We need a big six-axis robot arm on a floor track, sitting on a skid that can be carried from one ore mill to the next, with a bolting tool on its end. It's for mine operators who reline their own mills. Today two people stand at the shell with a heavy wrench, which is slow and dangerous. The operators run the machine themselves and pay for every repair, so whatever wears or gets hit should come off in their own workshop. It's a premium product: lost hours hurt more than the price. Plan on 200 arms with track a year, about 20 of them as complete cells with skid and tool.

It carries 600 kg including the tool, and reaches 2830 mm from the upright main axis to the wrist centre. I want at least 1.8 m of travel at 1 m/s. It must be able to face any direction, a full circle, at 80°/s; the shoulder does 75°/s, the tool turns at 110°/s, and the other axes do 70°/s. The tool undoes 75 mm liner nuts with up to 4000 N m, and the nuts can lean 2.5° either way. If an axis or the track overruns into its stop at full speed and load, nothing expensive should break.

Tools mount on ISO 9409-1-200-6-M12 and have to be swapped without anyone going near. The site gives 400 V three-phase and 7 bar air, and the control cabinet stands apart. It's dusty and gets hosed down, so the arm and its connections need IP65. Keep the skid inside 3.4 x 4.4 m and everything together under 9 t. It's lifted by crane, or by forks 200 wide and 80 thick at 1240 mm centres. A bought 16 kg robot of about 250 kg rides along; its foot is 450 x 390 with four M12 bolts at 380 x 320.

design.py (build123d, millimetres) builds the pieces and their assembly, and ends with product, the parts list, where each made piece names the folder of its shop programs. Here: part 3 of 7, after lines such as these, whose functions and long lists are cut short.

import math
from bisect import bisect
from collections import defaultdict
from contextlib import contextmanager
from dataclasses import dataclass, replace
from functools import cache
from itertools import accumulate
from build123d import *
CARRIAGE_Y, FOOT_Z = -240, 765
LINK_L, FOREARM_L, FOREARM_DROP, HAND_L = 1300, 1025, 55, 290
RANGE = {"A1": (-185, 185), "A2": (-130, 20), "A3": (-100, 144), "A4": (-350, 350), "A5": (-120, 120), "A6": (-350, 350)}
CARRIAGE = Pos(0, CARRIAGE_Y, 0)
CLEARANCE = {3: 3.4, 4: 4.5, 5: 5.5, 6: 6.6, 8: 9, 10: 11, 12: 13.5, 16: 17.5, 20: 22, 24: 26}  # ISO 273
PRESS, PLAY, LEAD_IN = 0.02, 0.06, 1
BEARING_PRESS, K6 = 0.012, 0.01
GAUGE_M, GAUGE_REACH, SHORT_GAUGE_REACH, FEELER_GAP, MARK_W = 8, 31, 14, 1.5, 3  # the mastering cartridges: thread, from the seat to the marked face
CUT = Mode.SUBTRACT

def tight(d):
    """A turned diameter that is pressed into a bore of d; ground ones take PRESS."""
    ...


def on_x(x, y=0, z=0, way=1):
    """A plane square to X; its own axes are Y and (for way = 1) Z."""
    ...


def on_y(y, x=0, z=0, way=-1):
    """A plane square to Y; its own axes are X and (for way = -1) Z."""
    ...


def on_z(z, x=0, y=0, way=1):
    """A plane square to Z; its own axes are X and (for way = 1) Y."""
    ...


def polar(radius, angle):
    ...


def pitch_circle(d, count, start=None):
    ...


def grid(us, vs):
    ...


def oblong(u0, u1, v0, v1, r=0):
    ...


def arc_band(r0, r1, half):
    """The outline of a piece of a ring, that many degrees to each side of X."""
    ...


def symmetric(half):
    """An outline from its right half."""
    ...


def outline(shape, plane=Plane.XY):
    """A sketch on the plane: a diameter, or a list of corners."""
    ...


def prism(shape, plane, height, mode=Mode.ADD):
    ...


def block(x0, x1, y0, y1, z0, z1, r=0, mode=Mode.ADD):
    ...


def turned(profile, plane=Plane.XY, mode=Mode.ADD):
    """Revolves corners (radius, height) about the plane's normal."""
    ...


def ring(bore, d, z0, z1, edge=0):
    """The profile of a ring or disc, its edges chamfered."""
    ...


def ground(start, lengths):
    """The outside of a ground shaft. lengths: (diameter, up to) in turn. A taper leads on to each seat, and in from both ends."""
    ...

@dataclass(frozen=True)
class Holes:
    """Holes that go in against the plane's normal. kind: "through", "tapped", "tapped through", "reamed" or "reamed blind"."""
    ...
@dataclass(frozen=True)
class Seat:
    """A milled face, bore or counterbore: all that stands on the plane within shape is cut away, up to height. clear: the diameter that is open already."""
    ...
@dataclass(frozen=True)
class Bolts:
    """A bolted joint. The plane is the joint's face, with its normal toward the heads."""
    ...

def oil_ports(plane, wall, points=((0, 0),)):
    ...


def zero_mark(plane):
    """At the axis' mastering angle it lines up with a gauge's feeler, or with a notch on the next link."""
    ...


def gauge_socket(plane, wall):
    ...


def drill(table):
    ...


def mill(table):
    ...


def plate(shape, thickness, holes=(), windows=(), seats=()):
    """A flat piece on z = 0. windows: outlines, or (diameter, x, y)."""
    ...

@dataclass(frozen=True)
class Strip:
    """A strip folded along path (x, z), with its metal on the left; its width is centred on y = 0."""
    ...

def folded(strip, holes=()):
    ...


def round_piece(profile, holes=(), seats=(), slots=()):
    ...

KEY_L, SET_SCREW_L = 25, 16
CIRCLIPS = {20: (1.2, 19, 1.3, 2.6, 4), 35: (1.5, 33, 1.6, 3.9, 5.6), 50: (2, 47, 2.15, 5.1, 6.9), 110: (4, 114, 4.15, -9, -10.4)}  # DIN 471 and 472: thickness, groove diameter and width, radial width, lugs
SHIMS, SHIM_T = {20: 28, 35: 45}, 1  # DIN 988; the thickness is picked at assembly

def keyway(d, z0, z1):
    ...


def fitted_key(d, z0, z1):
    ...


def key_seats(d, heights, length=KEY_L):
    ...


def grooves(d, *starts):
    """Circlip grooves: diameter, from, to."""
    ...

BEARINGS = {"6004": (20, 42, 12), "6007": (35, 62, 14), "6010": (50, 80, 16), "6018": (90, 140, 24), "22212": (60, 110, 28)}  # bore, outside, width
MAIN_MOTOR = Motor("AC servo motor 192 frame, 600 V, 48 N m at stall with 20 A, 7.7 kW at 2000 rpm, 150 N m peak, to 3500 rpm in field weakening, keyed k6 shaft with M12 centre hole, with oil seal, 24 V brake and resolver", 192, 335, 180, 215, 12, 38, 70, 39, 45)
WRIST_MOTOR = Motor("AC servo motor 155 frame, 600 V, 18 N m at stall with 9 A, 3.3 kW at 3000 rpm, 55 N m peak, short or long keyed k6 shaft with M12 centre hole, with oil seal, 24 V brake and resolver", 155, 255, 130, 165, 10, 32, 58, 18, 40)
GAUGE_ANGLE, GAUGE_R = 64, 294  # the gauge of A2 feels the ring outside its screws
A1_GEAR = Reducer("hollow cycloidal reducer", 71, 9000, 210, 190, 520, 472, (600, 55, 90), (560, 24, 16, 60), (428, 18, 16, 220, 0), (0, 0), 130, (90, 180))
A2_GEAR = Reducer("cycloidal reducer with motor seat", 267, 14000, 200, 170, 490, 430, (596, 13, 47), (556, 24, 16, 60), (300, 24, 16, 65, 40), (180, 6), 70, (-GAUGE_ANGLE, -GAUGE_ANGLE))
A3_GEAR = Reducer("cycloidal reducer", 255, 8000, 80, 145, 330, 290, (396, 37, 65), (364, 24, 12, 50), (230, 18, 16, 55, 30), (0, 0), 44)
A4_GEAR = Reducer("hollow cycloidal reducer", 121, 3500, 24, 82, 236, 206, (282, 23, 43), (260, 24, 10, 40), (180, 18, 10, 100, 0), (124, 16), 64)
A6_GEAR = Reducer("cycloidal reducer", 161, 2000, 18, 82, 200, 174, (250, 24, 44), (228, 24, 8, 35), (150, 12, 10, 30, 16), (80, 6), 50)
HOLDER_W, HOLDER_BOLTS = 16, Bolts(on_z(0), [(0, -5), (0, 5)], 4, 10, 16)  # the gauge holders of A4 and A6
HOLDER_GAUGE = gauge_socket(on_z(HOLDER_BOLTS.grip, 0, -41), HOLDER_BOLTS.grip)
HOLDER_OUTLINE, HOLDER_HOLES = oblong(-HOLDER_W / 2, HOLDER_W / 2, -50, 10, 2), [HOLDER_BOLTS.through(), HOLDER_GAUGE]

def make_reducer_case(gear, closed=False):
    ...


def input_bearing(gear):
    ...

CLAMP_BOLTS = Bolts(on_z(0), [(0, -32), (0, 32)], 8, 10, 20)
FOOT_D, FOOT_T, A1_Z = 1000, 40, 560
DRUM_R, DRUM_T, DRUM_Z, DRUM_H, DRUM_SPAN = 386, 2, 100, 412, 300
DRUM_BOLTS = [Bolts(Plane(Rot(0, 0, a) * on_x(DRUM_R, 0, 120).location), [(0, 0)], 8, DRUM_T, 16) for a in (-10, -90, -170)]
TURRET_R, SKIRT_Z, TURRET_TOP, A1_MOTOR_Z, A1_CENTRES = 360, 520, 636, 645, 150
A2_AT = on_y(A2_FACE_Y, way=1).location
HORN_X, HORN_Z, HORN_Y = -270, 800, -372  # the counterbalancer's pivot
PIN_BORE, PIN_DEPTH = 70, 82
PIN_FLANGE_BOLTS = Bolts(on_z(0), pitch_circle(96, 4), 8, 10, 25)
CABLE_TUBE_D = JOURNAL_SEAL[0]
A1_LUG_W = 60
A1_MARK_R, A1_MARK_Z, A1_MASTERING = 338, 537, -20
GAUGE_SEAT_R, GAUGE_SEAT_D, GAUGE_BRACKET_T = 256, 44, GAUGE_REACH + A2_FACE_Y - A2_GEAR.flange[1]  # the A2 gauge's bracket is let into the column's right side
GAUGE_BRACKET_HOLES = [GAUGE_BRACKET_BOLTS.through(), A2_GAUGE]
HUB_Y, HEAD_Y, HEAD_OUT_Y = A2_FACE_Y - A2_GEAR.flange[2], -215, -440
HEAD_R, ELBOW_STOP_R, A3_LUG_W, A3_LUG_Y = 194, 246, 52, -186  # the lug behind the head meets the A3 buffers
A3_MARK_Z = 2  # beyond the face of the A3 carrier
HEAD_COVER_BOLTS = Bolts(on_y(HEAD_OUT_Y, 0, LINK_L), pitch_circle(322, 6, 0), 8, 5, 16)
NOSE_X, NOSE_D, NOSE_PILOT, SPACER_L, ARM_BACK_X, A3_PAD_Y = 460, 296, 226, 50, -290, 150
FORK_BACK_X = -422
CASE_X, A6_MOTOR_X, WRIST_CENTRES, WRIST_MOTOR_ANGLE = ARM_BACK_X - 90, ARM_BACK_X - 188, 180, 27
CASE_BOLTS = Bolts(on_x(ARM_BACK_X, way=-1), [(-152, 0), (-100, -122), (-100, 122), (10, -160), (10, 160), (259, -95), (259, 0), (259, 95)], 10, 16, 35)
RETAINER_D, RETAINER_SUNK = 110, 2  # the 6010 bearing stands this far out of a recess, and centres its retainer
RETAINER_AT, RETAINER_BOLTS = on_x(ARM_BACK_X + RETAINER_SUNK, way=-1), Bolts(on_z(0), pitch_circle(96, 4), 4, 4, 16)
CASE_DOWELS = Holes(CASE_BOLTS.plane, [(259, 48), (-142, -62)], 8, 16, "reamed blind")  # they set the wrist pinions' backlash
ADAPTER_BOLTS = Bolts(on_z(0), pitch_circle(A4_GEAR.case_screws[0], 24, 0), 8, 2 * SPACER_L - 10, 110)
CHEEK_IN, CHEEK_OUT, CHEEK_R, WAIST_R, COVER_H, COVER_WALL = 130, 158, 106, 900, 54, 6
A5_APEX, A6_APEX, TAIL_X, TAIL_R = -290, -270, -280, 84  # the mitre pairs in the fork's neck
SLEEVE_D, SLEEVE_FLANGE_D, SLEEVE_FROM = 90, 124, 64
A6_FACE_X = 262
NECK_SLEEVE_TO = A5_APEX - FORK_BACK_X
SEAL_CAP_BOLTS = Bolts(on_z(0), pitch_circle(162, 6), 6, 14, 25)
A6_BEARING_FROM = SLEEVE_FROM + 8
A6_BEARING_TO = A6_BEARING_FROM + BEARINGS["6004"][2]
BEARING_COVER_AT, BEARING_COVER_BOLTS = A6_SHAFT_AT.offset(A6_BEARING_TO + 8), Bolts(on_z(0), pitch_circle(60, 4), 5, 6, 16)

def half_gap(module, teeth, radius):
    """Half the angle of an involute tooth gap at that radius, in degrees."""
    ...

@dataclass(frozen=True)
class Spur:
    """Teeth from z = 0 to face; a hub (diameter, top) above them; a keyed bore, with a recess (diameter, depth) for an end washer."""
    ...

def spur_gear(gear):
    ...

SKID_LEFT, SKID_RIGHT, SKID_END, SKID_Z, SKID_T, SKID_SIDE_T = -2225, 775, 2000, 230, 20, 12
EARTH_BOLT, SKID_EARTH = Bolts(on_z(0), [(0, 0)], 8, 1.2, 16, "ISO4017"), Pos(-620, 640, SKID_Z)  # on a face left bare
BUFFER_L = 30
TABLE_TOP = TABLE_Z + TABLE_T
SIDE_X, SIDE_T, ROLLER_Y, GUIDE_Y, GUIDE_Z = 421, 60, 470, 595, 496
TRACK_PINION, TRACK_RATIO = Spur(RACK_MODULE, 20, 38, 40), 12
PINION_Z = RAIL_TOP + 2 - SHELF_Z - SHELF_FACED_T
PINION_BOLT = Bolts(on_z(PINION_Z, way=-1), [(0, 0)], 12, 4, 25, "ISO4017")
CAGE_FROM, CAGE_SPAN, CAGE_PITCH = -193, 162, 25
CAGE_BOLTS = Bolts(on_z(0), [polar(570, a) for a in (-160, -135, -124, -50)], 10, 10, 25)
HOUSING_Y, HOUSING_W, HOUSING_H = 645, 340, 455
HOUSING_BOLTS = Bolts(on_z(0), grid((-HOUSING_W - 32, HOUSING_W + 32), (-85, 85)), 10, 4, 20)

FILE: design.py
def make_gearbox_output():
    with BuildPart() as shaft:
        turned([(0, PINION_Z), (20 + PRESS / 2, PINION_Z), (20 + PRESS / 2, 34), (96, 34), (96, 64), (60, 81), (20, 81), (20, 159), (0, 159)])
        turned(ring(0, 50, PINION_Z + TRACK_PINION.face, -12))
        fitted_key(40, PINION_Z + 4, PINION_Z + 34)
        drill([PINION_BOLT.tapped()])
    return shaft.part


def make_pinion_washer():
    return round_piece(ring(CLEARANCE[PINION_BOLT.m], 48, 0, PINION_BOLT.grip))


def make_gearbox_input():
    with BuildPart() as shaft:
        turned([(WRIST_MOTOR.hub_bore / 2, 8), (26, 8), (26, 130), (0, 130), (0, 60), (WRIST_MOTOR.hub_bore / 2, 60)])
        turned(ring(50, 80, 40, 56))  # its bearing
        keyway(WRIST_MOTOR.shaft, 8, 60)
    return shaft.part


# ---------------------------------------------------------------- energy chain
CHAIN_X, CHAIN_W, CHAIN_H, CHAIN_R, CHAIN_BEND_Y, CHAIN_FIXED_Y, TOW_Y = -695, 210, 70, 190, -1200, 400, 140
CHAIN_PITCH, UPPER_LINKS, TOWED_LINKS = 100, 4, 8
CHAIN_SEAM = CHAIN_H / 2 + (TOWED_LINKS - 0.5) * CHAIN_PITCH  # from the towed end to the middle of the link that both lengths share
TRAY_Y, TRAY_H, TRAY_T = -550, 90, 6
CHAIN_TRAY = Strip([(-120, 0), (-120, TRAY_H - TRAY_T), (120, TRAY_H - TRAY_T), (120, 0)], TRAY_T, 2100)
CHAIN_Z = SKID_Z + TRAY_H + CHAIN_H / 2
CHAIN_BOLTS = Bolts(on_z(0), [(-60, -30), (60, -30)], 6, 8, 16)
MAIN_CABLE_D = 17  # A1, A2 and A3 have a cable each, thin enough for the chain's bend
LANES = {"A1 power": (-81, MAIN_CABLE_D), "A2 power": (-59, MAIN_CABLE_D), "A3 power": (-37, MAIN_CABLE_D),
         "Wrist power": (-12, 22), "Data": (9, 9), "Earth": (24, 7.3), "Tool supply": (58, 28)}  # each cable's place across the chain, and its diameter
DIVIDER_XS = (-70, -48, -26, 2, 16, 33)
RELIEF_BOLTS, RELIEF_GAP = Bolts(on_z(0), [(-97, 0), (97, 0)], 6, 60, 70), 40
CHAIN_TRAY_HOLES = [CHAIN_BOLTS.moved(Pos(0, CHAIN_FIXED_Y - TRAY_Y, TRAY_H)).tapped(TRAY_T), RELIEF_BOLTS.moved(Pos(0, CHAIN_FIXED_Y + RELIEF_GAP - TRAY_Y, TRAY_H)).tapped(TRAY_T)]

TOW_ARM_HOLES = [CHAIN_BOLTS.moved(Pos(CHAIN_X, TOW_Y, 20)).tapped(20), RELIEF_BOLTS.moved(Pos(CHAIN_X, TOW_Y + RELIEF_GAP, 20)).tapped(20)]


def make_chain_tray():
    return folded(CHAIN_TRAY, CHAIN_TRAY_HOLES)


def chain_link(inner):
    """One link from its pin, along y: two side plates, whose ends lap those of the next link, and two crossbars with dividers."""
    r, half = CHAIN_H / 2 - inner, CHAIN_W / 2
    with BuildPart(mode=Mode.PRIVATE) as link:
        for way in (1, -1):
            face = on_x(way * (half - 14 + 6 * (not inner)), way=way)
            with BuildSketch(face), Locations((CHAIN_PITCH / 2, 0)):
                SlotCenterToCenter(CHAIN_PITCH, 2 * r)
            extrude(amount=8)
            if inner:
                extrude([outline(24, Plane(face.location * Pos(y, 0))) for y in (0, CHAIN_PITCH)], 16, dir=face.z_dir)
        for z in (2 - CHAIN_H / 2, CHAIN_H / 2 - 8):
            block(5 - half, half - 5, CHAIN_PITCH / 2 - 10, CHAIN_PITCH / 2 + 10, z, z + 6)
        for x in DIVIDER_XS:
            block(x - 1.5, x + 1.5, CHAIN_PITCH / 2 - 9, CHAIN_PITCH / 2 + 9, 4 - CHAIN_H / 2, CHAIN_H / 2 - 4)
    return link.part


def chain_links(pins):
    """Outer and inner links in turn from pin (y, z) to pin, and the end bracket at the origin."""
    links = [chain_link(inner) for inner in (False, True)]
    for k, ((y0, z0), (y1, z1)) in enumerate(zip(pins, pins[1:])):
        add(Pos(0, y0, z0) * Rot(math.degrees(math.atan2(z1 - z0, y1 - y0)), 0, 0) * links[k % 2])
    block(3 - CHAIN_W / 2, CHAIN_W / 2 - 3, -50, 0, 0, CHAIN_BOLTS.grip)
    drill([CHAIN_BOLTS.through()])


def straight_pins(count):
    return [(-CHAIN_H / 2 - CHAIN_PITCH * k, CHAIN_H / 2) for k in range(count + 1)]


def make_energy_chain():
    """The lower run and the bend, from the fixed end."""
    run = straight_pins((CHAIN_FIXED_Y - CHAIN_BEND_Y) // CHAIN_PITCH)
    y, z = run[-1]
    bend = [(y - polar(CHAIN_R, a)[1], z + CHAIN_R - polar(CHAIN_R, a)[0]) for a in range(30, 181, 30)]
    with BuildPart() as chain:
        chain_links([*run, *bend, *((y + CHAIN_PITCH * k, z + 2 * CHAIN_R) for k in range(1, UPPER_LINKS + 1))])
        block(-CHAIN_W, CHAIN_W, CARRIAGE_Y + TOW_Y - CHAIN_SEAM - CHAIN_FIXED_Y, 0, CHAIN_R, 3 * CHAIN_R, mode=CUT)
    return chain.part


def make_energy_chain_end():
    """The links that go with the carriage. Its origin lies under the towed end."""
    with BuildPart() as chain:
        chain_links(straight_pins(TOWED_LINKS))
        block(-CHAIN_W, CHAIN_W, -2 * CHAIN_SEAM, -CHAIN_SEAM, -CHAIN_H, 2 * CHAIN_H, mode=CUT)
    return chain.part


def make_tow_arm():
    return plate(oblong(CHAIN_X - 115, -SIDE_X - SIDE_T - 5, TOW_Y - 70, TOW_Y + 70, 10), 20, TOW_ARM_HOLES)


def make_strain_relief():
    with BuildPart() as relief:
        block(-107, 107, -14, 14, 0, RELIEF_BOLTS.grip, r=4)
        drill([RELIEF_BOLTS.through(), *(Holes(on_y(-14), [(x, CHAIN_H / 2)], d, 28) for x, d in LANES.values())])
    return relief.part


# ---------------------------------------------------------------- hose cage, drum and connector housing
CAGE_TUBE, CAGE_WALL, CAGE_POST_R, CAGE_TOP = 30, 2, 516, 500
CAGE_RIB = Strip([(CAGE_POST_R + 8, 70), (650, 70), (706, 170), (706, CAGE_TOP)], 8, 30)
CAGE_RINGS = {"Outer cage ring": (721, (484, 205)), "Inner cage ring": (CAGE_POST_R + 23, (484, 228)), "Floor cage ring": (615, (93,))}  # radius, heights
CAGE_OVERHANG = 2
CAGE_FOOT_Z = TABLE_TOP - FOOT_Z
DRUM_HOLES = [bolts.through() for bolts in DRUM_BOLTS]
HOUSING_AT = CARRIAGE * Pos(0, HOUSING_Y, TABLE_TOP)
HOUSING = Strip([(-HOUSING_W - 52, 0), (-HOUSING_W, 0), (-HOUSING_W, HOUSING_H), (HOUSING_W, HOUSING_H), (HOUSING_W, 0), (HOUSING_W + 52, 0)], 4, 240)
BOX_AT, BOX_W, BOX_D, BOX_H = Pos(200, 0, HOUSING_H + 4), 125, 110, 95
BOX_BOLTS = Bolts(on_z(0), grid((-95, 95), (-92, 92)), 4, 4, 10)
ENTRY_AT, ENTRY_H, SIGNAL_CABLE_D = Pos(0, -70, 0), 16, 6.2  # each cable leaves the box through a sealing insert of its own
ENTRY_WAYS = [(49 - 14 * k, 0) for k in range(8)]
ENTRY_BOLTS = Bolts(on_z(0), grid((-71, 71), (-12, 12)), 4, BOX_BOLTS.grip + ENTRY_H, 25)
ENTRY_WINDOW = oblong(-60, 60, -14, 14, 6)
BOX_LID_BOLTS = Bolts(on_z(BOX_H), grid((10 - BOX_W, BOX_W - 10), (10 - BOX_D, BOX_D - 10)), 6, 12, 25)
SOCKET_PLACES = [on_x(HOUSING_W + 4, y, z) for y, z in ((-55, 350), (55, 350), (0, 170))]
SOCKET_BOLTS = Bolts(on_z(0), grid((-16, 16), (-65, 65)), 4, 5, 10)  # size 24B: holes 130 x 32, cut-out 108 x 36
PLUG_H, GLAND_L, MAIN_GLAND_D, MAIN_GLAND_PITCH = 110, 22, 33, 36
MAIN_GLANDS = [(0, k * MAIN_GLAND_PITCH) for k in (1, 0, -1)]  # an M25 gland for each of the main plug's cables grips its jacket and earths its screen
HOUSING_EARTH = on_x(HOUSING_W + 4, 20, 60).location
HOUSING_HOLES = [HOUSING_BOLTS.through(), EARTH_BOLT.moved(HOUSING_EARTH).tapped(4), BOX_BOLTS.moved(BOX_AT).tapped(4), ENTRY_BOLTS.moved(BOX_AT * ENTRY_AT).tapped(4), *(SOCKET_BOLTS.moved(at.location).tapped(4) for at in SOCKET_PLACES)]
HOUSING_WINDOWS = [*((at, oblong(-18, 18, -54, 54, 4)) for at in SOCKET_PLACES), (Plane(BOX_AT * ENTRY_AT), ENTRY_WINDOW)]
BACK_T, BACK_AT = 8, HOUSING_AT * on_y(HOUSING.width / 2).location
BACK_CLAMP, BACK_RELIEF_X, BACK_RELIEF_Z = Pos(20, 290, BACK_T) * Rot(0, 0, 90), 280, 135
BACK_RELIEFS = {name: Pos(side * BACK_RELIEF_X, BACK_RELIEF_Z, 0) * Rot(180, 0, -90) for name, side in (("back", 1), ("corner", -1))}  # the second holds the cables clear of the left rail
HOUSING_END = symmetric([(HOUSING_W, 0), (HOUSING_W, HOUSING_H, HOUSING.radius)])
FRONT_AT, FRONT_GROMMET, GROMMET_D = BACK_AT * Pos(0, 0, HOUSING.width - BACK_T), (-95, 245), 80
HATCH_X, HATCH_Z, HATCH_W, HATCH_H, HATCH_LAP = 203, 347, 105, 76, 20  # the way to the sockets' terminals
HATCH_T, HATCH_GASKET_T = 3, 2
HATCH_AT = Pos(HATCH_X, HATCH_Z, 0) * Rot(180, 0, 0)
HATCH_BOLTS = Bolts(on_z(0), grid((-HATCH_W - 10, HATCH_W + 10), (-HATCH_H - 10, HATCH_H + 10)), 6, HATCH_T + HATCH_GASKET_T, 12)
HATCH_OUTLINE = symmetric([(HATCH_W + HATCH_LAP, way * (HATCH_H + HATCH_LAP), 10) for way in (-1, 1)])
HOUSING_BACK_HOLES = [CLAMP_BOLTS.moved(BACK_CLAMP).tapped(BACK_T), *(RELIEF_BOLTS.moved(at).tapped(BACK_T) for at in BACK_RELIEFS.values()), HATCH_BOLTS.moved(HATCH_AT).tapped(BACK_T)]
BOARD_AT, BOARD_W, BOARD_D, BOARD_T = Pos(0, 30, 14), 170, 100, 1.6
BOARD_PLUGS = [(66 - 19 * k, 30) for k in range(8)]  # the controller's, then the seven resolvers'
BOARD_BOLTS = Bolts(on_z(0), grid((-80, 0, 80), (-45, 45)), 3, BOARD_T, 8)


def make_cage_ring(radius):
    with BuildPart() as tube:
        with BuildSketch(Plane.XZ), Locations((radius, 0)):
            Circle(CAGE_TUBE / 2)
            Circle(CAGE_TUBE / 2 - CAGE_WALL, mode=CUT)
        revolve(revolution_arc=CAGE_SPAN + 2 * CAGE_OVERHANG)
    return tube.part


def make_outer_cage_ring():
    return make_cage_ring(CAGE_RINGS["Outer cage ring"][0])


def make_inner_cage_ring():
    return make_cage_ring(CAGE_RINGS["Inner cage ring"][0])


def make_floor_cage_ring():
    return make_cage_ring(CAGE_RINGS["Floor cage ring"][0])


def make_cage_rib():
    return folded(CAGE_RIB)


def make_cage_post():
    return plate(oblong(-15, 15, CAGE_FOOT_Z + CAGE_BOLTS.grip, CAGE_TOP), 8)


def make_cage_foot():
    with BuildPart() as foot:
        revolve(outline(oblong(504, 588, 0, CAGE_BOLTS.grip), Plane.XZ.rotated((0, 0, CAGE_FROM - 3))), Axis.Z, CAGE_SPAN + 6)
        drill([CAGE_BOLTS.through()])
    return foot.part


def make_drum():
    with BuildPart() as drum:
        revolve(outline(oblong(DRUM_R, DRUM_R + DRUM_T, DRUM_Z, DRUM_Z + DRUM_H), Plane.XZ.rotated((0, 0, -90 - DRUM_SPAN / 2))), Axis.Z, DRUM_SPAN)
        drill([replace(holes, depth=DRUM_T + 1) for holes in DRUM_HOLES])
    return drum.part


def make_connector_housing():
    with BuildPart() as housing:
        add(folded(HOUSING, HOUSING_HOLES))
        for at, shape in HOUSING_WINDOWS:
            prism(shape, at.offset(-HOUSING.thickness), HOUSING.thickness, CUT)
    return housing.part


def make_housing_back():
    return plate(HOUSING_END, BACK_T, HOUSING_BACK_HOLES, [oblong(HATCH_X - HATCH_W, HATCH_X + HATCH_W, HATCH_Z - HATCH_H, HATCH_Z + HATCH_H, 20)])


def make_housing_front():
    return plate(HOUSING_END, BACK_T, windows=[(GROMMET_D, *FRONT_GROMMET)])


def make_housing_hatch():
    return plate(HATCH_OUTLINE, HATCH_T, [HATCH_BOLTS.through()])


def make_hatch_gasket():
    return plate(HATCH_OUTLINE, HATCH_GASKET_T, [HATCH_BOLTS.through()], [oblong(-HATCH_W, HATCH_W, -HATCH_H, HATCH_H, 20)])


def make_resolver_box():
    with BuildPart() as box:
        block(-BOX_W, BOX_W, -BOX_D, BOX_D, 0, BOX_H, r=10)
        block(4 - BOX_W, BOX_W - 4, 4 - BOX_D, BOX_D - 4, 4, BOX_H, r=6, mode=CUT)
        for p in BOX_LID_BOLTS.points:
            prism(16, on_z(30, *p), BOX_H - 30)
        for p in BOARD_BOLTS.points:
            prism(8, Plane(BOARD_AT * Pos(*p, -10)), 10)
        prism(ENTRY_WINDOW, Plane(ENTRY_AT), 4, CUT)
        drill([BOX_BOLTS.through(), ENTRY_BOLTS.moved(ENTRY_AT).through(), BOX_LID_BOLTS.tapped(), BOARD_BOLTS.moved(BOARD_AT).tapped()])
    return box.part


def make_cable_entry():
    return plate(oblong(-80, 80, -22, 22, 5), ENTRY_H, windows=[*((SIGNAL_CABLE_D, *p) for p in ENTRY_WAYS), *((CLEARANCE[ENTRY_BOLTS.m], *p) for p in ENTRY_BOLTS.points)])


def make_resolver_box_lid():
    return plate(oblong(-BOX_W - 3, BOX_W + 3, -BOX_D - 3, BOX_D + 3, 13), BOX_LID_BOLTS.grip, [replace(BOX_LID_BOLTS, plane=Plane.XY).through()], seats=[Seat(on_z(0), oblong(20 - BOX_W, BOX_W - 20, 4 - BOX_D, BOX_D - 4, 6), 8)])


def make_resolver_board():
    return plate(oblong(-BOARD_W / 2, BOARD_W / 2, -BOARD_D / 2, BOARD_D / 2), BOARD_T, windows=[(3.2, *p) for p in BOARD_BOLTS.points])


def make_bulkhead_socket():
    with BuildPart() as socket:
        block(-22, 22, -70, 70, 0, SOCKET_BOLTS.grip, r=5)
        block(-21, 21, -56, 56, 5, 28, r=5)
        block(-17, 17, -53, 53, -16, 0, r=4)
        drill([SOCKET_BOLTS.through()])
    return socket.part


def hood_plug(gland, places):
    with BuildPart() as hood:
        block(-26, 26, -60, 60, 16, PLUG_H, r=7)
        fillet(hood.edges().group_by(Axis.Z)[-1], 6)
        for p in places:
            prism(gland, on_z(PLUG_H, *p), GLAND_L)
        block(-21, 21, -56, 56, 16, 28, r=5, mode=CUT)
    return hood.part


def make_hood_plug():
    return hood_plug(pitch_circle(46, 6), [(0, 0)])


def make_main_hood_plug():
    return hood_plug(pitch_circle(MAIN_GLAND_D, 6, 0), MAIN_GLANDS)


# ---------------------------------------------------------------- A1 stage, end stops, counterbalancer, covers
A1_GEARS_Z = 565
A1_PINION, A1_WHEEL = Spur(3, 24, 30, MAIN_MOTOR.shaft, (56, A1_MOTOR_Z - A1_GEARS_Z), (49, 9)), Spur(3, 76, 30, 116)
CABLE_TUBE_L = 280
CABLE_TUBE = [(40, 1 - CABLE_TUBE_L), (41, -CABLE_TUBE_L), (CABLE_TUBE_D / 2 - 1, -CABLE_TUBE_L), (CABLE_TUBE_D / 2, 3 - CABLE_TUBE_L), (CABLE_TUBE_D / 2, -38), (tight(CABLE_TUBE_D) / 2, -36), (tight(CABLE_TUBE_D) / 2, 0), (41, 0), (40, -1)]
# A1 turns more than once round, so the column's lug passes over both abutments and pushes a horned block along the track, until that meets a crash damper at 186 degrees.
# The damper's pad takes a slow touch and the drive's 70 kN. In an overrun its tube folds, at 125 kN over 80: 10 kJ, against 9.4 at full speed, reach and load; it is then renewed
TRAIL_R, TRAIL_BAND, TRAIL_T, TRAIL_RIM_T, TRAIL_PLAY, TRACK_HALF = 320, (296, 336), 12, 25, 0.3, 88
TONGUE_W, STOP_BLOCK_H, STOP_HORN_H, HORN_ANGLE = 20, 40, 36, 10
TRAIL_SWING, TONGUE_H = RANGE["A1"][1] + 1 - 180 + HORN_ANGLE, TRAIL_RIM_T + TRAIL_PLAY
DAMPER_D, DAMPER_L, DAMPER_PAD, DAMPER_STROKE, DAMPER_R, DAMPER_ANGLE = 38, 122, 8, 80, 313, 43
TRAIL_HALF = DAMPER_ANGLE - math.degrees(math.asin(DAMPER_L / 2 / DAMPER_R)) - TRAIL_SWING
TRAIL_AT = Pos(0, 0, A1_Z - A1_GEAR.flange[1]) * Rot(0, 0, 90)
TRAIL_BOLTS = Bolts(on_z(A1_GEAR.flange[1] - A1_GEAR.flange[2]), [p for p in A1_GEAR.case_bolts().points if p[0] > 140], 16, A1_GEAR.case_bolts().grip + TRAIL_T, 70)
ABUTMENT_BOLTS = replace(TRAIL_BOLTS, points=[p for p in A1_GEAR.case_bolts().points if 0 < p[0] < 140], grip=TRAIL_BOLTS.grip + STOP_BLOCK_H, length=110)
A1_CASE_BOLTS = replace(A1_GEAR.case_bolts(), points=[p for p in A1_GEAR.case_bolts().points if p[1] < 0])
STOP_TRACK_SEATS = [Seat(on_z(TRAIL_T), A1_GEAR.flange[0] + 2 * TRAIL_PLAY, TRAIL_RIM_T - TRAIL_T, A1_GEAR.case)]
STOP_TRACK_HOLES = [Holes(on_z(TRAIL_T), TRAIL_BOLTS.points + ABUTMENT_BOLTS.points, CLEARANCE[TRAIL_BOLTS.m], TRAIL_T)]
DAMPER_SOCKET = Holes(Plane(Rot(0, 0, DAMPER_ANGLE) * on_y(DAMPER_L / 2, DAMPER_R, STOP_BLOCK_H / 2).location), [(0, 0)], 10, 20, "tapped")
ABUTMENT_HOLES = [Holes(on_z(STOP_BLOCK_H), [p for p in ABUTMENT_BOLTS.points if p[1] > 0], CLEARANCE[ABUTMENT_BOLTS.m], STOP_BLOCK_H), DAMPER_SOCKET,
                  zero_mark(Plane(Rot(0, 0, 90 + A1_MASTERING) * on_x(A1_MARK_R, 0, STOP_BLOCK_H / 2).location))]
KEEPER_BOLTS = Bolts(on_z(0, way=-1), [polar(TRAIL_R, a) for a in (-12, 0, 12)], 10, 10, 40)
HORN_SEATS = [Seat(Plane(Rot(0, 0, way * HORN_ANGLE) * Pos(TRAIL_R, way * (50 - A1_LUG_W / 2), TONGUE_H + STOP_BLOCK_H)), oblong(-50, 50, -50, 50, 12), STOP_HORN_H) for way in (-1, 1)]
TONGUE = arc_band(TRAIL_R - TONGUE_W / 2, TRAIL_R + TONGUE_W / 2, TRAIL_HALF - 1)
TRAILING_STOP_HOLES = [KEEPER_BOLTS.tapped()]
# The elbow stop sits on the A3 reducer's flange; its buffers meet the link arm's lug 2 degrees past each end of A3
ELBOW_STOP_T, ELBOW_STOP_HALF = 75, 180 - (RANGE["A3"][1] - RANGE["A3"][0]) / 2 - 2
ELBOW_STOP_AT = Rot(0, 0, -67.5) * Pos(0, 0, 2 - A3_GEAR.flange[2])
ELBOW_STOP_BOLTS = [Bolts(Plane(Rot(0, 0, a) * on_x(A3_GEAR.flange[0] / 2, 0, 12).location), [(0, 0)], 12, ELBOW_STOP_R - A3_GEAR.flange[0] / 2, 65) for a in (-22.5, -7.5, 7.5, 22.5)]
ELBOW_BUFFERS = [Holes(Plane(Rot(0, 0, way * ELBOW_STOP_HALF) * on_y(-way * (A3_LUG_W / 2 + BUFFER_L), ELBOW_STOP_R - 28, 55, way).location), [(0, 0)], 10, 20, "tapped") for way in (-1, 1)]
A3_GAUGE = gauge_socket(on_x(HEAD_R + GAUGE_REACH, 0, A3_MARK_Z - ELBOW_STOP_AT.position.Z), GAUGE_REACH - 3)
ELBOW_STOP_HOLES = [*(replace(bolts.through(), depth=bolts.grip + 1) for bolts in ELBOW_STOP_BOLTS), *ELBOW_BUFFERS, A3_GAUGE]
ELBOW_STOP_THREADS = [bolts.moved(ELBOW_STOP_AT).tapped() for bolts in ELBOW_STOP_BOLTS]
SEGMENT_T, SEGMENT_SPAN, SEGMENT_MIDDLE, SEGMENT_GAP = 40, 58, 45, 23
SEGMENT_R = A2_GEAR.flange[0] / 2
SEGMENT_BOLTS = [Bolts(Plane(Rot(0, 0, a) * on_x(SEGMENT_R, 0, SEGMENT_T / 2).location), [(0, 0)], 12, 20, 35) for a in (7, 22, 37)]
SEGMENT_BUFFER = Plane(Rot(0, 0, SEGMENT_SPAN) * on_y(0, SEGMENT_R + 36, SEGMENT_T / 2, way=1).location)
SEGMENT_HOLES = [*(bolts.through() for bolts in SEGMENT_BOLTS), Holes(SEGMENT_BUFFER, [(0, 0)], 10, 20, "tapped")]
SEGMENT_PLACES = [on_y(HUB_Y + 17).location * Rot(0, 0, SEGMENT_MIDDLE) * Rot(flip, 0, 0) * Rot(0, 0, SEGMENT_GAP) * Pos(0, 0, -SEGMENT_T / 2) for flip in (0, 180)]
BALANCER_Y, BALANCER_BORE, BALANCER_ROD_D, BALANCER_ROD_L = -425, 80, 40, 493
EYE_BEARING = BEARINGS["22212"]
PIN_COLLAR = HORN_Y - BALANCER_Y - EYE_BEARING[2] / 2
PIN_TIP = PIN_COLLAR + EYE_BEARING[2]
PIN_SHANK, PIN_SEAT = (PIN_BORE + 0.05, 4 - PIN_DEPTH, 0), (EYE_BEARING[0] + BEARING_PRESS, PIN_COLLAR, PIN_TIP)  # ground: diameter, from, to
BALANCER_PIN = [(0, PIN_SHANK[1]), (PIN_BORE / 2 - 1, PIN_SHANK[1]), (PIN_SHANK[0] / 2, PIN_SHANK[1] + 3), (PIN_SHANK[0] / 2, 0), (57, 0), (57, PIN_FLANGE_BOLTS.grip), (40, PIN_FLANGE_BOLTS.grip), (36, PIN_COLLAR - 12), (36, PIN_COLLAR),
                (PIN_SEAT[0] / 2, PIN_COLLAR), (PIN_SEAT[0] / 2, PIN_TIP - 1), (EYE_BEARING[0] / 2 - 1, PIN_TIP), (0, PIN_TIP)]
PIN_BOLT = Bolts(on_z(PIN_TIP), [(0, 0)], 16, 6, 30, "ISO4017")
ACCUMULATOR_PORTS = Holes(on_x(385, way=-1), [(-114, 0), (114, 0)], 24, 22, "tapped")
PIN_HOLES = [PIN_BOLT.tapped(), PIN_FLANGE_BOLTS.through()]
SIDE_CAP_PROFILE = [(0, -12), (49, -12), (tight(100) / 2, -10), (tight(100) / 2, 0), (64, 0), (64, 8), (61, 11), (55, 11), (52, 6), (0, 6)]


def make_track_pinion():
    return spur_gear(TRACK_PINION)


def make_a1_pinion():
    return spur_gear(A1_PINION)


def make_a1_wheel():
    return spur_gear(A1_WHEEL)


def make_cable_tube():
    return round_piece(CABLE_TUBE)


def sector(r0, r1, half, height):
    revolve(outline(oblong(r0, r1, 0, height), Plane.XZ.rotated((0, 0, -half))), Axis.Z, 2 * half)


def stop_track_blank():
    reach = TRAIL_SWING + TRAIL_HALF + math.degrees(DAMPER_STROKE / DAMPER_R)
    with BuildPart() as track:
        sector(A1_GEAR.case / 2 + 2, TURRET_R, TRACK_HALF, TRAIL_RIM_T)
        with BuildSketch():
            SlotArc(Edge.make_three_point_arc(*(polar(TRAIL_R, a) for a in (-reach, 0, reach))), TONGUE_W + 2 * TRAIL_PLAY)
        extrude(amount=TRAIL_RIM_T, mode=CUT)
        prism([(TURRET_R - 2, 0), (TURRET_R + 1, -3), (TURRET_R + 1, 3)], Plane.XY, TRAIL_RIM_T, CUT)  # A1's sight mark
    return track.part


def make_stop_track():
    """Drawn face down; its rebate lies on the reducer's flange."""
    with BuildPart() as track:
        add(stop_track_blank())
        mill(STOP_TRACK_SEATS)
        drill(STOP_TRACK_HOLES)
    return track.part


def make_stop_abutment():
    with BuildPart() as abutment:
        revolve(outline(oblong(A1_GEAR.case / 2 + 2, A1_MARK_R, 0, STOP_BLOCK_H), Plane.XZ.rotated((0, 0, DAMPER_ANGLE))), Axis.Z, TRACK_HALF - 1 - DAMPER_ANGLE)
        prism(200, DAMPER_SOCKET.plane, DAMPER_L, CUT)
        drill(ABUTMENT_HOLES)
    return abutment.part


def trailing_stop_blank():
    return plate(arc_band(*TRAIL_BAND, TRAIL_HALF), TONGUE_H + STOP_BLOCK_H + STOP_HORN_H)


def make_trailing_stop():
    """Its tongue runs in the track's slot, and its horn stands in the way of the column's lug."""
    with BuildPart() as stop:
        add(trailing_stop_blank())
        split(bisect_by=on_z(TONGUE_H))
        prism(TONGUE, Plane.XY, TONGUE_H)
        mill(HORN_SEATS)
        drill(TRAILING_STOP_HOLES)
    return stop.part


def make_stop_keeper():
    return plate(arc_band(TRAIL_R - 17, TRAIL_R + 17, TRAIL_HALF), KEEPER_BOLTS.grip, windows=[(CLEARANCE[KEEPER_BOLTS.m], *p) for p in KEEPER_BOLTS.points])


def make_crash_damper():
    r, top = DAMPER_D / 2, DAMPER_L - DAMPER_PAD
    return round_piece([(0, -16), (5, -16), (5, 0), (r, 0), (r, top), (3, top), (3, top - 4), (r - 3.5, top - 4), (r - 3.5, 4), (0, 4)])


def make_damper_pad():
    with BuildPart() as pad:
        prism(DAMPER_D, on_z(DAMPER_L - DAMPER_PAD), DAMPER_PAD + 1)
        with Locations((0, 0, DAMPER_L / 2)):
            Sphere(DAMPER_L / 2, mode=Mode.INTERSECT)
    return pad.part


def make_elbow_stop():
    with BuildPart() as stop:
        sector(A3_GEAR.flange[0] / 2, ELBOW_STOP_R, ELBOW_STOP_HALF - 10, ELBOW_STOP_T)
        for socket in ELBOW_BUFFERS:
            prism(200, socket.plane, 60, CUT)
        block(HEAD_R + GAUGE_REACH, ELBOW_STOP_R + 10, -14, 14, 0, ELBOW_STOP_T, r=5, mode=CUT)
        drill(ELBOW_STOP_HOLES)
    return stop.part


def make_a3_case():
    with BuildPart() as case:
        add(make_reducer_case(A3_GEAR))
        drill(ELBOW_STOP_THREADS)
    return case.part


def make_gauge_cartridge(reach):
    """A dial gauge takes the place of its cap, and pushes the sprung feeler out by up to 6. The feeler's 90 degree point
    sinks 1.5 into the mark, deepest at the mastering angle, and rides out again either way."""
    tip = FEELER_GAP - reach
    with BuildPart() as gauge:
        turned([(0, tip), (0.3, tip), (2, tip + 1.7), (2, -9), (GAUGE_M / 2, -9), (GAUGE_M / 2, 0), (5.5, 0), (5.5, 14, 1.5), (0, 14)])
        prism(pitch_circle(15, 6), Plane.XY, 5)
    return gauge.part


def make_gauge_bracket():
    tip = GAUGE_R - GAUGE_SEAT_R + 12
    with BuildPart() as bracket:
        prism(GAUGE_SEAT_D - 0.4, Plane.XY, GAUGE_BRACKET_T)
        prism([(0, -20), (tip, -10, 9), (tip, 10, 9), (0, 20)], Plane.XY, GAUGE_BRACKET_T)
        drill(GAUGE_BRACKET_HOLES)
    return bracket.part


def make_gauge_holder():
    return plate(HOLDER_OUTLINE, HOLDER_BOLTS.grip, HOLDER_HOLES)


def make_stop_segment():
    r, thin, thick = SEGMENT_R, SEGMENT_R + 20, SEGMENT_R + 62
    with BuildPart() as segment:
        with BuildSketch():
            with BuildLine():
                ThreePointArc(polar(r, 0), polar(r, 30), polar(r, SEGMENT_SPAN))
                Line(polar(r, SEGMENT_SPAN), polar(thick, SEGMENT_SPAN))
                ThreePointArc(polar(thick, SEGMENT_SPAN), polar(thick - 12, 50), polar(thin, 42))
                ThreePointArc(polar(thin, 42), polar(thin, 20), polar(thin, 0))
                Line(polar(thin, 0), polar(r, 0))
            make_face()
        extrude(amount=SEGMENT_T)
        drill([replace(holes, depth=holes.depth + (holes.kind == "through")) for holes in SEGMENT_HOLES])
    return segment.part


def segment_threads():
    return [bolts.moved(A2_AT.inverse() * at).tapped() for at in SEGMENT_PLACES for bolts in SEGMENT_BOLTS]


def make_a2_case():
    with BuildPart() as case:
        add(make_reducer_case(A2_GEAR, closed=True))
        notch = Plane(Rot(0, 0, -GAUGE_ANGLE) * on_x(GAUGE_R - 6, 0, -A2_GEAR.flange[1]).location)
        prism([(-MARK_W / 2, 0), (0, -MARK_W / 2), (MARK_W / 2, 0)], notch, 12, CUT)
        drill(segment_threads())
    return case.part


def make_a3_input():
    """It crosses the arm above the wrist shafts, to the motor on the other side."""
    end = HEAD_Y - A3_PAD_Y + 8
    with BuildPart() as shaft:
        turned([(0, -4), (A3_GEAR.input_d / 2, -4), (A3_GEAR.input_d / 2, end + 96), (30, end + 84), (30, end), (MAIN_MOTOR.hub_bore / 2, end), (MAIN_MOTOR.hub_bore / 2, end + 74), (0, end + 74)])
        input_bearing(A3_GEAR)
        keyway(MAIN_MOTOR.shaft, end, end + 74)
    return shaft.part


def make_balancer_pin():
    return round_piece(BALANCER_PIN, PIN_HOLES)


def make_pin_washer():
    return plate(72, PIN_BOLT.grip, windows=[(CLEARANCE[16], 0, 0)])


def balancer_eye(neck):
    """Its bearing lies between a shoulder and a circlip."""
    _, d, width = EYE_BEARING
    with BuildPart(mode=Mode.PRIVATE) as eye:
        turned(ring(0, d + 40, -24, 24, 3))
        block(*sorted((0, neck)), -34, 34, -21, 21)
        prism(d - 10, on_z(-24), 48, CUT)
        prism(d - BEARING_PRESS, on_z(-width / 2), 48, CUT)
        turned(ring(0, *grooves(d, width / 2)[0]), mode=CUT)
    return eye.part


def make_balancer_cylinder():
    """Along x from the pivot, whose axis is z. It pulls with 72 to 108 kN. With the link arm level it takes 21 kN m
    of the 30 that arm and full load put on A2, and leaves 9 to a drive rated at 10.25."""
    r, gland = BALANCER_BORE / 2, BALANCER_ROD_D / 2 + 0.05
    with BuildPart() as cylinder:
        add(balancer_eye(80))
        turned([(0, 68), (r + 10, 68, 10), (r + 10, 430), (56, 430), (56, 490), (48, 500), (0, 500)], on_x(0))
        block(385, 475, -145, 145, -28, 28, r=8)
        turned([(0, 86), (r, 86), (r, 466), (gland, 466), (gland, 500), (0, 500)], on_x(0), CUT)
        drill([ACCUMULATOR_PORTS, Holes(on_z(r + 10, 88), [(0, 0)], 3, 12)])  # the oil ports, and the breather behind the piston
        for way in (-1, 1):
            prism(10, on_y(0, 460, way=way), 122, CUT)
            prism(8, on_x(400, way * 114), 60, CUT)
    return cylinder.part


def make_accumulator():
    return round_piece([(5, -18), (12, -18), (12, 0), (20, 0), (20, 24), (60, 24, 38), (60, 325, 56), (0, 325), (0, 314), (50, 314, 46), (50, 38, 26), (5, 38)])


def make_balancer_rod():
    piston, r = BALANCER_BORE / 2 - 0.05, BALANCER_ROD_D / 2
    with BuildPart() as rod:
        add(balancer_eye(-78))
        turned([(0, -BALANCER_ROD_L), (piston, -BALANCER_ROD_L), (piston, 34 - BALANCER_ROD_L), (r, 34 - BALANCER_ROD_L), (r, -70), (0, -70)], on_x(0))
    return rod.part


def make_head_cover():
    return plate(344, HEAD_COVER_BOLTS.grip, [replace(HEAD_COVER_BOLTS, plane=Plane.XY).through()])


def make_oil_plug():
    with BuildPart() as plug:
        turned([(0, -14), (12, -14), (12, 0), (19, 0), (19, 6, 1.5), (0, 6)])
        prism(pitch_circle(14, 6), on_z(-3), 9, CUT)
    return plug.part


def make_side_cap():
    return round_piece(SIDE_CAP_PROFILE)


# ---------------------------------------------------------------- wrist drive
WRIST_PINION = Spur(3, 40, 28, WRIST_MOTOR.shaft, (54, 62))
PINION_SPACER_L = 20
PINION_SPACER = ring(WRIST_MOTOR.shaft + 0.1, 48, 0, PINION_SPACER_L, 0.5)

A4_TUBE, A5_TUBE, A6_SHAFT_D = (50, 38), (35, 22), 20  # outside, inside
A4_WHEEL, A5_WHEEL = Spur(3, 80, 28, A4_TUBE[0], (62, 36)), Spur(3, 80, 28, A5_TUBE[0], (43, 33))
MITRE_MODULE, MITRE_TEETH, MITRE_FRONT, MITRE_SPAN, STUB_D = 5, 16, 33, (0.66, 1.12), 35
SPIRAL_ANGLE, MESHING_LEAD, RIGHT_HAND, LEFT_HAND = 30, 500, 1, -1  # each mitre pair has a right-hand and a left-hand gear
A4_WHEEL_X, A5_WHEEL_X = ARM_BACK_X - 36, ARM_BACK_X - 42  # a V-ring lies between the wheels
A4_SOCKET_FLOOR, A4_END_ROOM, A4_END_KEY_L = -24, 2, 45  # the A4 tube's keyed end slides in the reducer's input, and its 6010 bearing locates it
A4_TUBE_L = FOREARM_L + FORK_BACK_X + A4_SOCKET_FLOOR - A4_END_ROOM - A4_WHEEL_X
A5_TUBE_APEX = FOREARM_L + A5_APEX - CASE_X - 1  # along the tube
A5_TUBE_L = A5_TUBE_APEX - MITRE_FRONT + 5
A6_SHAFT_X = A6_MOTOR_X + 62
A6_SHAFT_APEX = FOREARM_L + A6_APEX - A6_SHAFT_X
A6_SHAFT_L = A6_SHAFT_APEX + A6_BEARING_TO + 4
MITRE_BACK = {STUB_D: SLEEVE_FROM - SHIM_T, A6_SHAFT_D: A6_BEARING_FROM - SHIM_T}  # by bore; the shim behind each gear sets its backlash
SLEEVE_TO, STUB_SEAL = CHEEK_OUT + 8, (STUB_D, 52, 7)
PULLEY_FROM, PULLEY_TO, STUB_TO = SLEEVE_TO + CIRCLIPS[STUB_D][2], 194, 199
BELT_FROM, BELT_W, PULLEY_TEETH, IDLER_TEETH, BELT_PITCH, BELT_L = 174, 20, 32, 22, 8, {"A5": 840, "A6": 800}
STUB_GROOVES = grooves(STUB_D, SLEEVE_TO, PULLEY_TO)
A4_BEARING_TO = ARM_BACK_X + BEARINGS["6010"][2] - A4_WHEEL_X  # along the tube
A4_TUBE_GROOVES = grooves(A4_TUBE[0], A4_BEARING_TO)
A5_TUBE_GROOVES = grooves(STUB_D, A5_TUBE_APEX - NECK_SLEEVE_TO - 8 - CIRCLIPS[STUB_D][2], A5_TUBE_APEX - MITRE_FRONT)
A6_SHAFT_GROOVES = grooves(A6_SHAFT_D, A6_SHAFT_APEX + MITRE_FRONT - CIRCLIPS[A6_SHAFT_D][2], A6_SHAFT_APEX + A6_BEARING_TO)
A4_TUBE_KEYS, A5_TUBE_KEYS = ((17, KEY_L), (A4_TUBE_L - 30, A4_END_KEY_L)), (32, A5_TUBE_APEX - MITRE_FRONT - 16)
A6_SHAFT_KEYS, STUB_KEYS = (17, A6_SHAFT_APEX + MITRE_FRONT + 16), (MITRE_FRONT + 16, PULLEY_TO - 13)
A4_TUBE_SEATS, A5_TUBE_SEATS = [seat for z, length in A4_TUBE_KEYS for seat in key_seats(A4_TUBE[0], [z], length)], key_seats(A5_TUBE[0], A5_TUBE_KEYS)
A6_SHAFT_SEATS, STUB_SEATS = key_seats(A6_SHAFT_D, A6_SHAFT_KEYS), key_seats(STUB_D, STUB_KEYS)
# Only the short seats have the bearings' size (k5). The shanks are relieved, and the seals' hardened lands lie under the seats, so that no ring touches them on its way.
STUB_SEAT_D, SEAL_LAND_D, RELIEF = STUB_D + BEARING_PRESS, STUB_D - 0.1, 0.4
NECK_BEARING_Z, STUB_BEARING_Z = A5_TUBE_APEX - NECK_SLEEVE_TO - 8, SLEEVE_TO - BEARINGS["6007"][2]
A5_TUBE_LAND, STUB_LAND = (NECK_BEARING_Z + 14, NECK_BEARING_Z + 26), (STUB_BEARING_Z - 12, STUB_BEARING_Z)
A4_TUBE_OUTSIDE = ground(0, [(A4_TUBE[0] + BEARING_PRESS, 66), (A4_TUBE[0] - RELIEF, A4_TUBE_L - 60), (A4_TUBE[0] - PLAY / 2, A4_TUBE_L)])
A5_TUBE_OUTSIDE = ground(0, [(STUB_SEAT_D, 48), (STUB_D - RELIEF, NECK_BEARING_Z - 6), (STUB_SEAT_D, A5_TUBE_LAND[0]), (SEAL_LAND_D, A5_TUBE_LAND[1]), (STUB_D - RELIEF, A5_TUBE_APEX - SLEEVE_FROM - 14), (STUB_SEAT_D, A5_TUBE_L)])
A6_SHAFT_OUTSIDE = ground(0, [(A6_SHAFT_D + BEARING_PRESS, A6_SHAFT_L)])
STUB_OUTSIDE = [(STUB_SEAT_D / 2, MITRE_FRONT), *ground(MITRE_FRONT, [(STUB_SEAT_D, SLEEVE_FROM + 14), (STUB_D - RELIEF, STUB_LAND[0]), (SEAL_LAND_D, STUB_LAND[1]), (STUB_SEAT_D, STUB_TO)])[2:]]
STUB_COLLAR = [(0, MITRE_FRONT - 4), (20, MITRE_FRONT - 4), (21, MITRE_FRONT - 3), (21, MITRE_FRONT)]
V_RING_H, V_RING_W = 4, 6  # type A: height of its section, and fitted width
BUSH_D, BUSH_L, BUSH_DEPTH = 23, 20, 200
BUSH_SEATS = [Holes(mouth, [(0, 0)], BUSH_D, BUSH_DEPTH, "reamed blind") for mouth in (on_z(0, way=-1), on_z(A5_TUBE_L))]
A5_SHAFT_KEYS = (88, STUB_KEYS[1])
A5_SHAFT_PROFILE, A5_SHAFT_SEATS = ring(0, STUB_SEAT_D, 70, STUB_TO, LEAD_IN), key_seats(STUB_D, A5_SHAFT_KEYS)
COUPLING_PROFILE = [(WRIST_MOTOR.hub_bore / 2, 7), (17, 6), (26, 6), (27, 7), (27, 95), (26, 96), (11, 96), (10, 95), (10, 60), (WRIST_MOTOR.hub_bore / 2, 60)]
CASE_DEPTH, CASE_WALL, LANTERN_L = ARM_BACK_X - CASE_X, 15, CASE_X - A6_MOTOR_X
CASE_AT = on_x(ARM_BACK_X, way=-1).location  # the gear case's z points to the rear
WRIST_MOTOR_PADS = {"A4": on_z(CASE_DEPTH, *polar(WRIST_CENTRES, -WRIST_MOTOR_ANGLE)), "A5": on_z(CASE_DEPTH, *polar(WRIST_CENTRES, WRIST_MOTOR_ANGLE)), "A6": on_z(CASE_DEPTH + LANTERN_L)}
CASE_ROOM = [(-130, -118, 116), (236, -164, 70), (236, 164, 70), (-130, 118, 116)]
CASE_BODY = [(-140, -127, 125), (246, -175, 40), (246, 175, 40), (-140, 127, 125)]
CASE_FLANGE = [(-164, -174, 150), (272, -174, 50), (272, 174, 50), (-164, 174, 150)]
CASE_SEATS = [Seat(on_z(0, way=-1), oblong(-178, 286, -188, 188, 12), 3), Seat(on_z(CASE_DEPTH - 1, way=-1), BEARINGS["6007"][1] - BEARING_PRESS, 14, 48, fit=True),
              Seat(on_z(CASE_DEPTH), oblong(81.5, 262, -186, 186, 11), LANTERN_L + 3), Seat(WRIST_MOTOR_PADS["A6"], 230, 3, 100),
              *(Seat(pad.offset(-CASE_WALL - 2), WRIST_MOTOR.spigot, CASE_WALL + 2, 112) for pad in WRIST_MOTOR_PADS.values())]
CASE_OIL_PORTS = oil_ports(on_z(CASE_DEPTH + 3), CASE_WALL + 4, grid([-10], (-110, 110)))
CASE_HOLES = [CASE_OIL_PORTS, CASE_BOLTS.moved(CASE_AT.inverse()).through(), Holes(on_z(CASE_BOLTS.grip), CASE_DOWELS.points, CASE_DOWELS.d, CASE_BOLTS.grip, "reamed"),
              *(replace(WRIST_MOTOR.bolts(pad).tapped(), depth=CASE_WALL + 5) for pad in WRIST_MOTOR_PADS.values())]
SPACER_PROFILE = [(100, -5), (NOSE_PILOT / 2 - 1, -5), ((NOSE_PILOT - PLAY) / 2, -4), ((NOSE_PILOT - PLAY) / 2, 0), *ring(0, NOSE_D, 0, SPACER_L, 1.5)[:4],
                  ((A4_GEAR.case - PLAY) / 2, SPACER_L), ((A4_GEAR.case - PLAY) / 2, SPACER_L + 4), (A4_GEAR.case / 2 - 1, SPACER_L + 5), (100, SPACER_L + 5)]  # a spigot into the arm, and one into the adapter
ADAPTER_PROFILE = [(A4_GEAR.case / 2, 1), (A4_GEAR.case / 2 + 1, 0), (NOSE_D / 2 - 1.5, 0), (NOSE_D / 2, 1.5), (NOSE_D / 2, SPACER_L - 1.5), (NOSE_D / 2 - 1.5, SPACER_L), (A4_GEAR.case / 2 + 1, SPACER_L), (A4_GEAR.case / 2, SPACER_L - 1)]
SPACER_HOLES = [Holes(on_z(SPACER_L), ADAPTER_BOLTS.points, CLEARANCE[8], SPACER_L)]
ADAPTER_SEATS = [ADAPTER_BOLTS.moved(Pos(0, 0, -SPACER_L)).counterbores(10)]
ADAPTER_HOLES = [*SPACER_HOLES, replace(A4_GEAR.case_bolts(), plane=on_z(SPACER_L)).tapped()]
SEAL_CAP_FLOOR = 20  # the seal's back lies on it, and its open side faces the oil
SEAL_CAP_PROFILE = [(55, 1), (56, 0), (105, 0), (105, 12), (103, 14), (73, 14), (73, 21), (71, 23), (49, 23), (48, 22), (48, SEAL_CAP_FLOOR), (55, SEAL_CAP_FLOOR)]
SEAL_CAP_HOLES = [SEAL_CAP_BOLTS.through()]
BEARING_COVER_PROFILE = [(0, -2), (17.5, -2), (17.5, -8), (20.5, -8), (21 - PLAY, -7.5), (21 - PLAY, 0), (37, 0), (37, 4), (35, BEARING_COVER_BOLTS.grip), (0, BEARING_COVER_BOLTS.grip)]
RETAINER_OPENING, RETAINER_BORE_R, RETAINER_LIP = 73, (BEARINGS["6010"][1] + 0.3) / 2, RETAINER_SUNK + 0.2  # it seats on the arm, with its lip just clear of the outer ring
RETAINER_PROFILE = [(RETAINER_BORE_R + 0.5, 0), *ring(RETAINER_OPENING, RETAINER_D, 0, RETAINER_BOLTS.grip, 0.5)[:6], (RETAINER_OPENING / 2, RETAINER_LIP), (RETAINER_BORE_R, RETAINER_LIP), (RETAINER_BORE_R, 0.5)]
FLANGE_T = HAND_L - A6_FACE_X
FLANGE_PROFILE = [(0, -5), (39, -5), (40 - PLAY / 2, -4), (40 - PLAY / 2, 0), (118, 0), (120, 2), (120, FLANGE_T - 2), (118, FLANGE_T), (63.5, FLANGE_T), (62.5, FLANGE_T - 1), (62.5, FLANGE_T - 8), (0, FLANGE_T - 8)]
CHANGER_BOLTS = Bolts(on_z(0, way=-1), pitch_circle(200, 6, 0), 12, 50, 70)  # ISO 9409-1-200-6-M12
FLANGE_AT = on_z(FLANGE_T, way=-1).location  # in the tool's frame
FLANGE_BOLTS, DOWEL_AT = A6_GEAR.carrier_bolts(), polar(100, 90)
FLANGE_SEATS = [FLANGE_BOLTS.counterbores(FLANGE_T - FLANGE_BOLTS.grip)]
FLANGE_HOLES = [FLANGE_BOLTS.through(), CHANGER_BOLTS.moved(FLANGE_AT.inverse()).tapped(FLANGE_T), Holes(on_z(FLANGE_T), [DOWEL_AT], 12, FLANGE_T, "reamed"),
                zero_mark(Plane(A6_GEAR.holder_seat.location * HOLDER_GAUGE.plane.offset(-SHORT_GAUGE_REACH).location))]


def mitre_point(cone, height, turn=0):
    """On a mitre gear: at that share of the cone distance, that many modules above the pitch cone, turned about the axis."""
    r, rise = MITRE_MODULE * MITRE_TEETH / 2, height * MITRE_MODULE / math.sqrt(2)
    return Vector(*polar(r + rise, turn), r - rise) * cone


def mitre_blank(bore):
    toe, heel, back = mitre_point(0.72, 1), mitre_point(1, 1), MITRE_BACK[bore]
    return [(bore / 2, MITRE_FRONT + 0.5), (bore / 2 + 0.5, MITRE_FRONT), (toe.X + toe.Z - MITRE_FRONT, MITRE_FRONT), (toe.X - 0.5, toe.Z + 0.5), (toe.X + 0.6, toe.Z + 0.5), (heel.X, heel.Z), (heel.X, heel.Z + 1),
            (heel.X + heel.Z - 47, 48), (28, 48), (28, SLEEVE_FROM - 3), (bore / 2 + 5, SLEEVE_FROM - 3), (bore / 2 + 5, back), (bore / 2 + 0.5, back), (bore / 2, back - 0.5)]


def mitre_gap(hand):
    """One tooth gap at the heel, by Tredgold: two flanks and a round root. Tip and root lie further from the apex than the pitch line, and so further along the spiral."""
    teeth, slant = MITRE_TEETH * math.sqrt(2), Vector(1, 0, -1).normalized()
    r = MITRE_MODULE * teeth / 2
    flank = [polar(s, half_gap(MITRE_MODULE, teeth, s)) for s in (r + 1.3 * MITRE_MODULE, r + 0.2 * MITRE_MODULE, r - 0.62 * MITRE_MODULE)]
    corners = [*flank, (flank[2][0] - 0.89 * flank[2][1], 0), *((u, -v) for u, v in flank[::-1])]
    wound = [(u, v + u / math.sqrt(2) * math.radians(spiral_turn(math.hypot(r, u - r, v) / r, hand))) for u, v in corners]
    with BuildLine(Plane(mitre_point(1, 0) - slant * r, slant, (1, 0, 1))) as gap:
        for k in (0, 2, 4):
            ThreePointArc(*wound[k:k + 3])
        Line(wound[-1], wound[0])
    return gap.wire()


def spiral_turn(cone, hand):
    """How far a tooth has wound about the axis at that share of the cone distance."""
    return hand * math.degrees(math.tan(math.radians(SPIRAL_ANGLE)) * math.sqrt(2) * math.log(cone))


def mitre_gear(bore, hand):
    shares = [MITRE_SPAN[0] + (MITRE_SPAN[1] - MITRE_SPAN[0]) * k / 4 for k in range(5)]
    cutter = Solid.make_loft([Rot(0, 0, spiral_turn(s, hand)) * mitre_gap(hand).transform_geometry(Matrix([[s, 0, 0, 0], [0, s, 0, 0], [0, 0, s, 0]])) for s in shares])
    with BuildPart() as gear:
        turned(mitre_blank(bore))
        add([Rot(0, 0, (k + 0.5) * 360 / MITRE_TEETH) * cutter for k in range(MITRE_TEETH)], mode=CUT)
        keyway(bore, MITRE_FRONT - 1, MITRE_BACK[bore])
    return gear.part
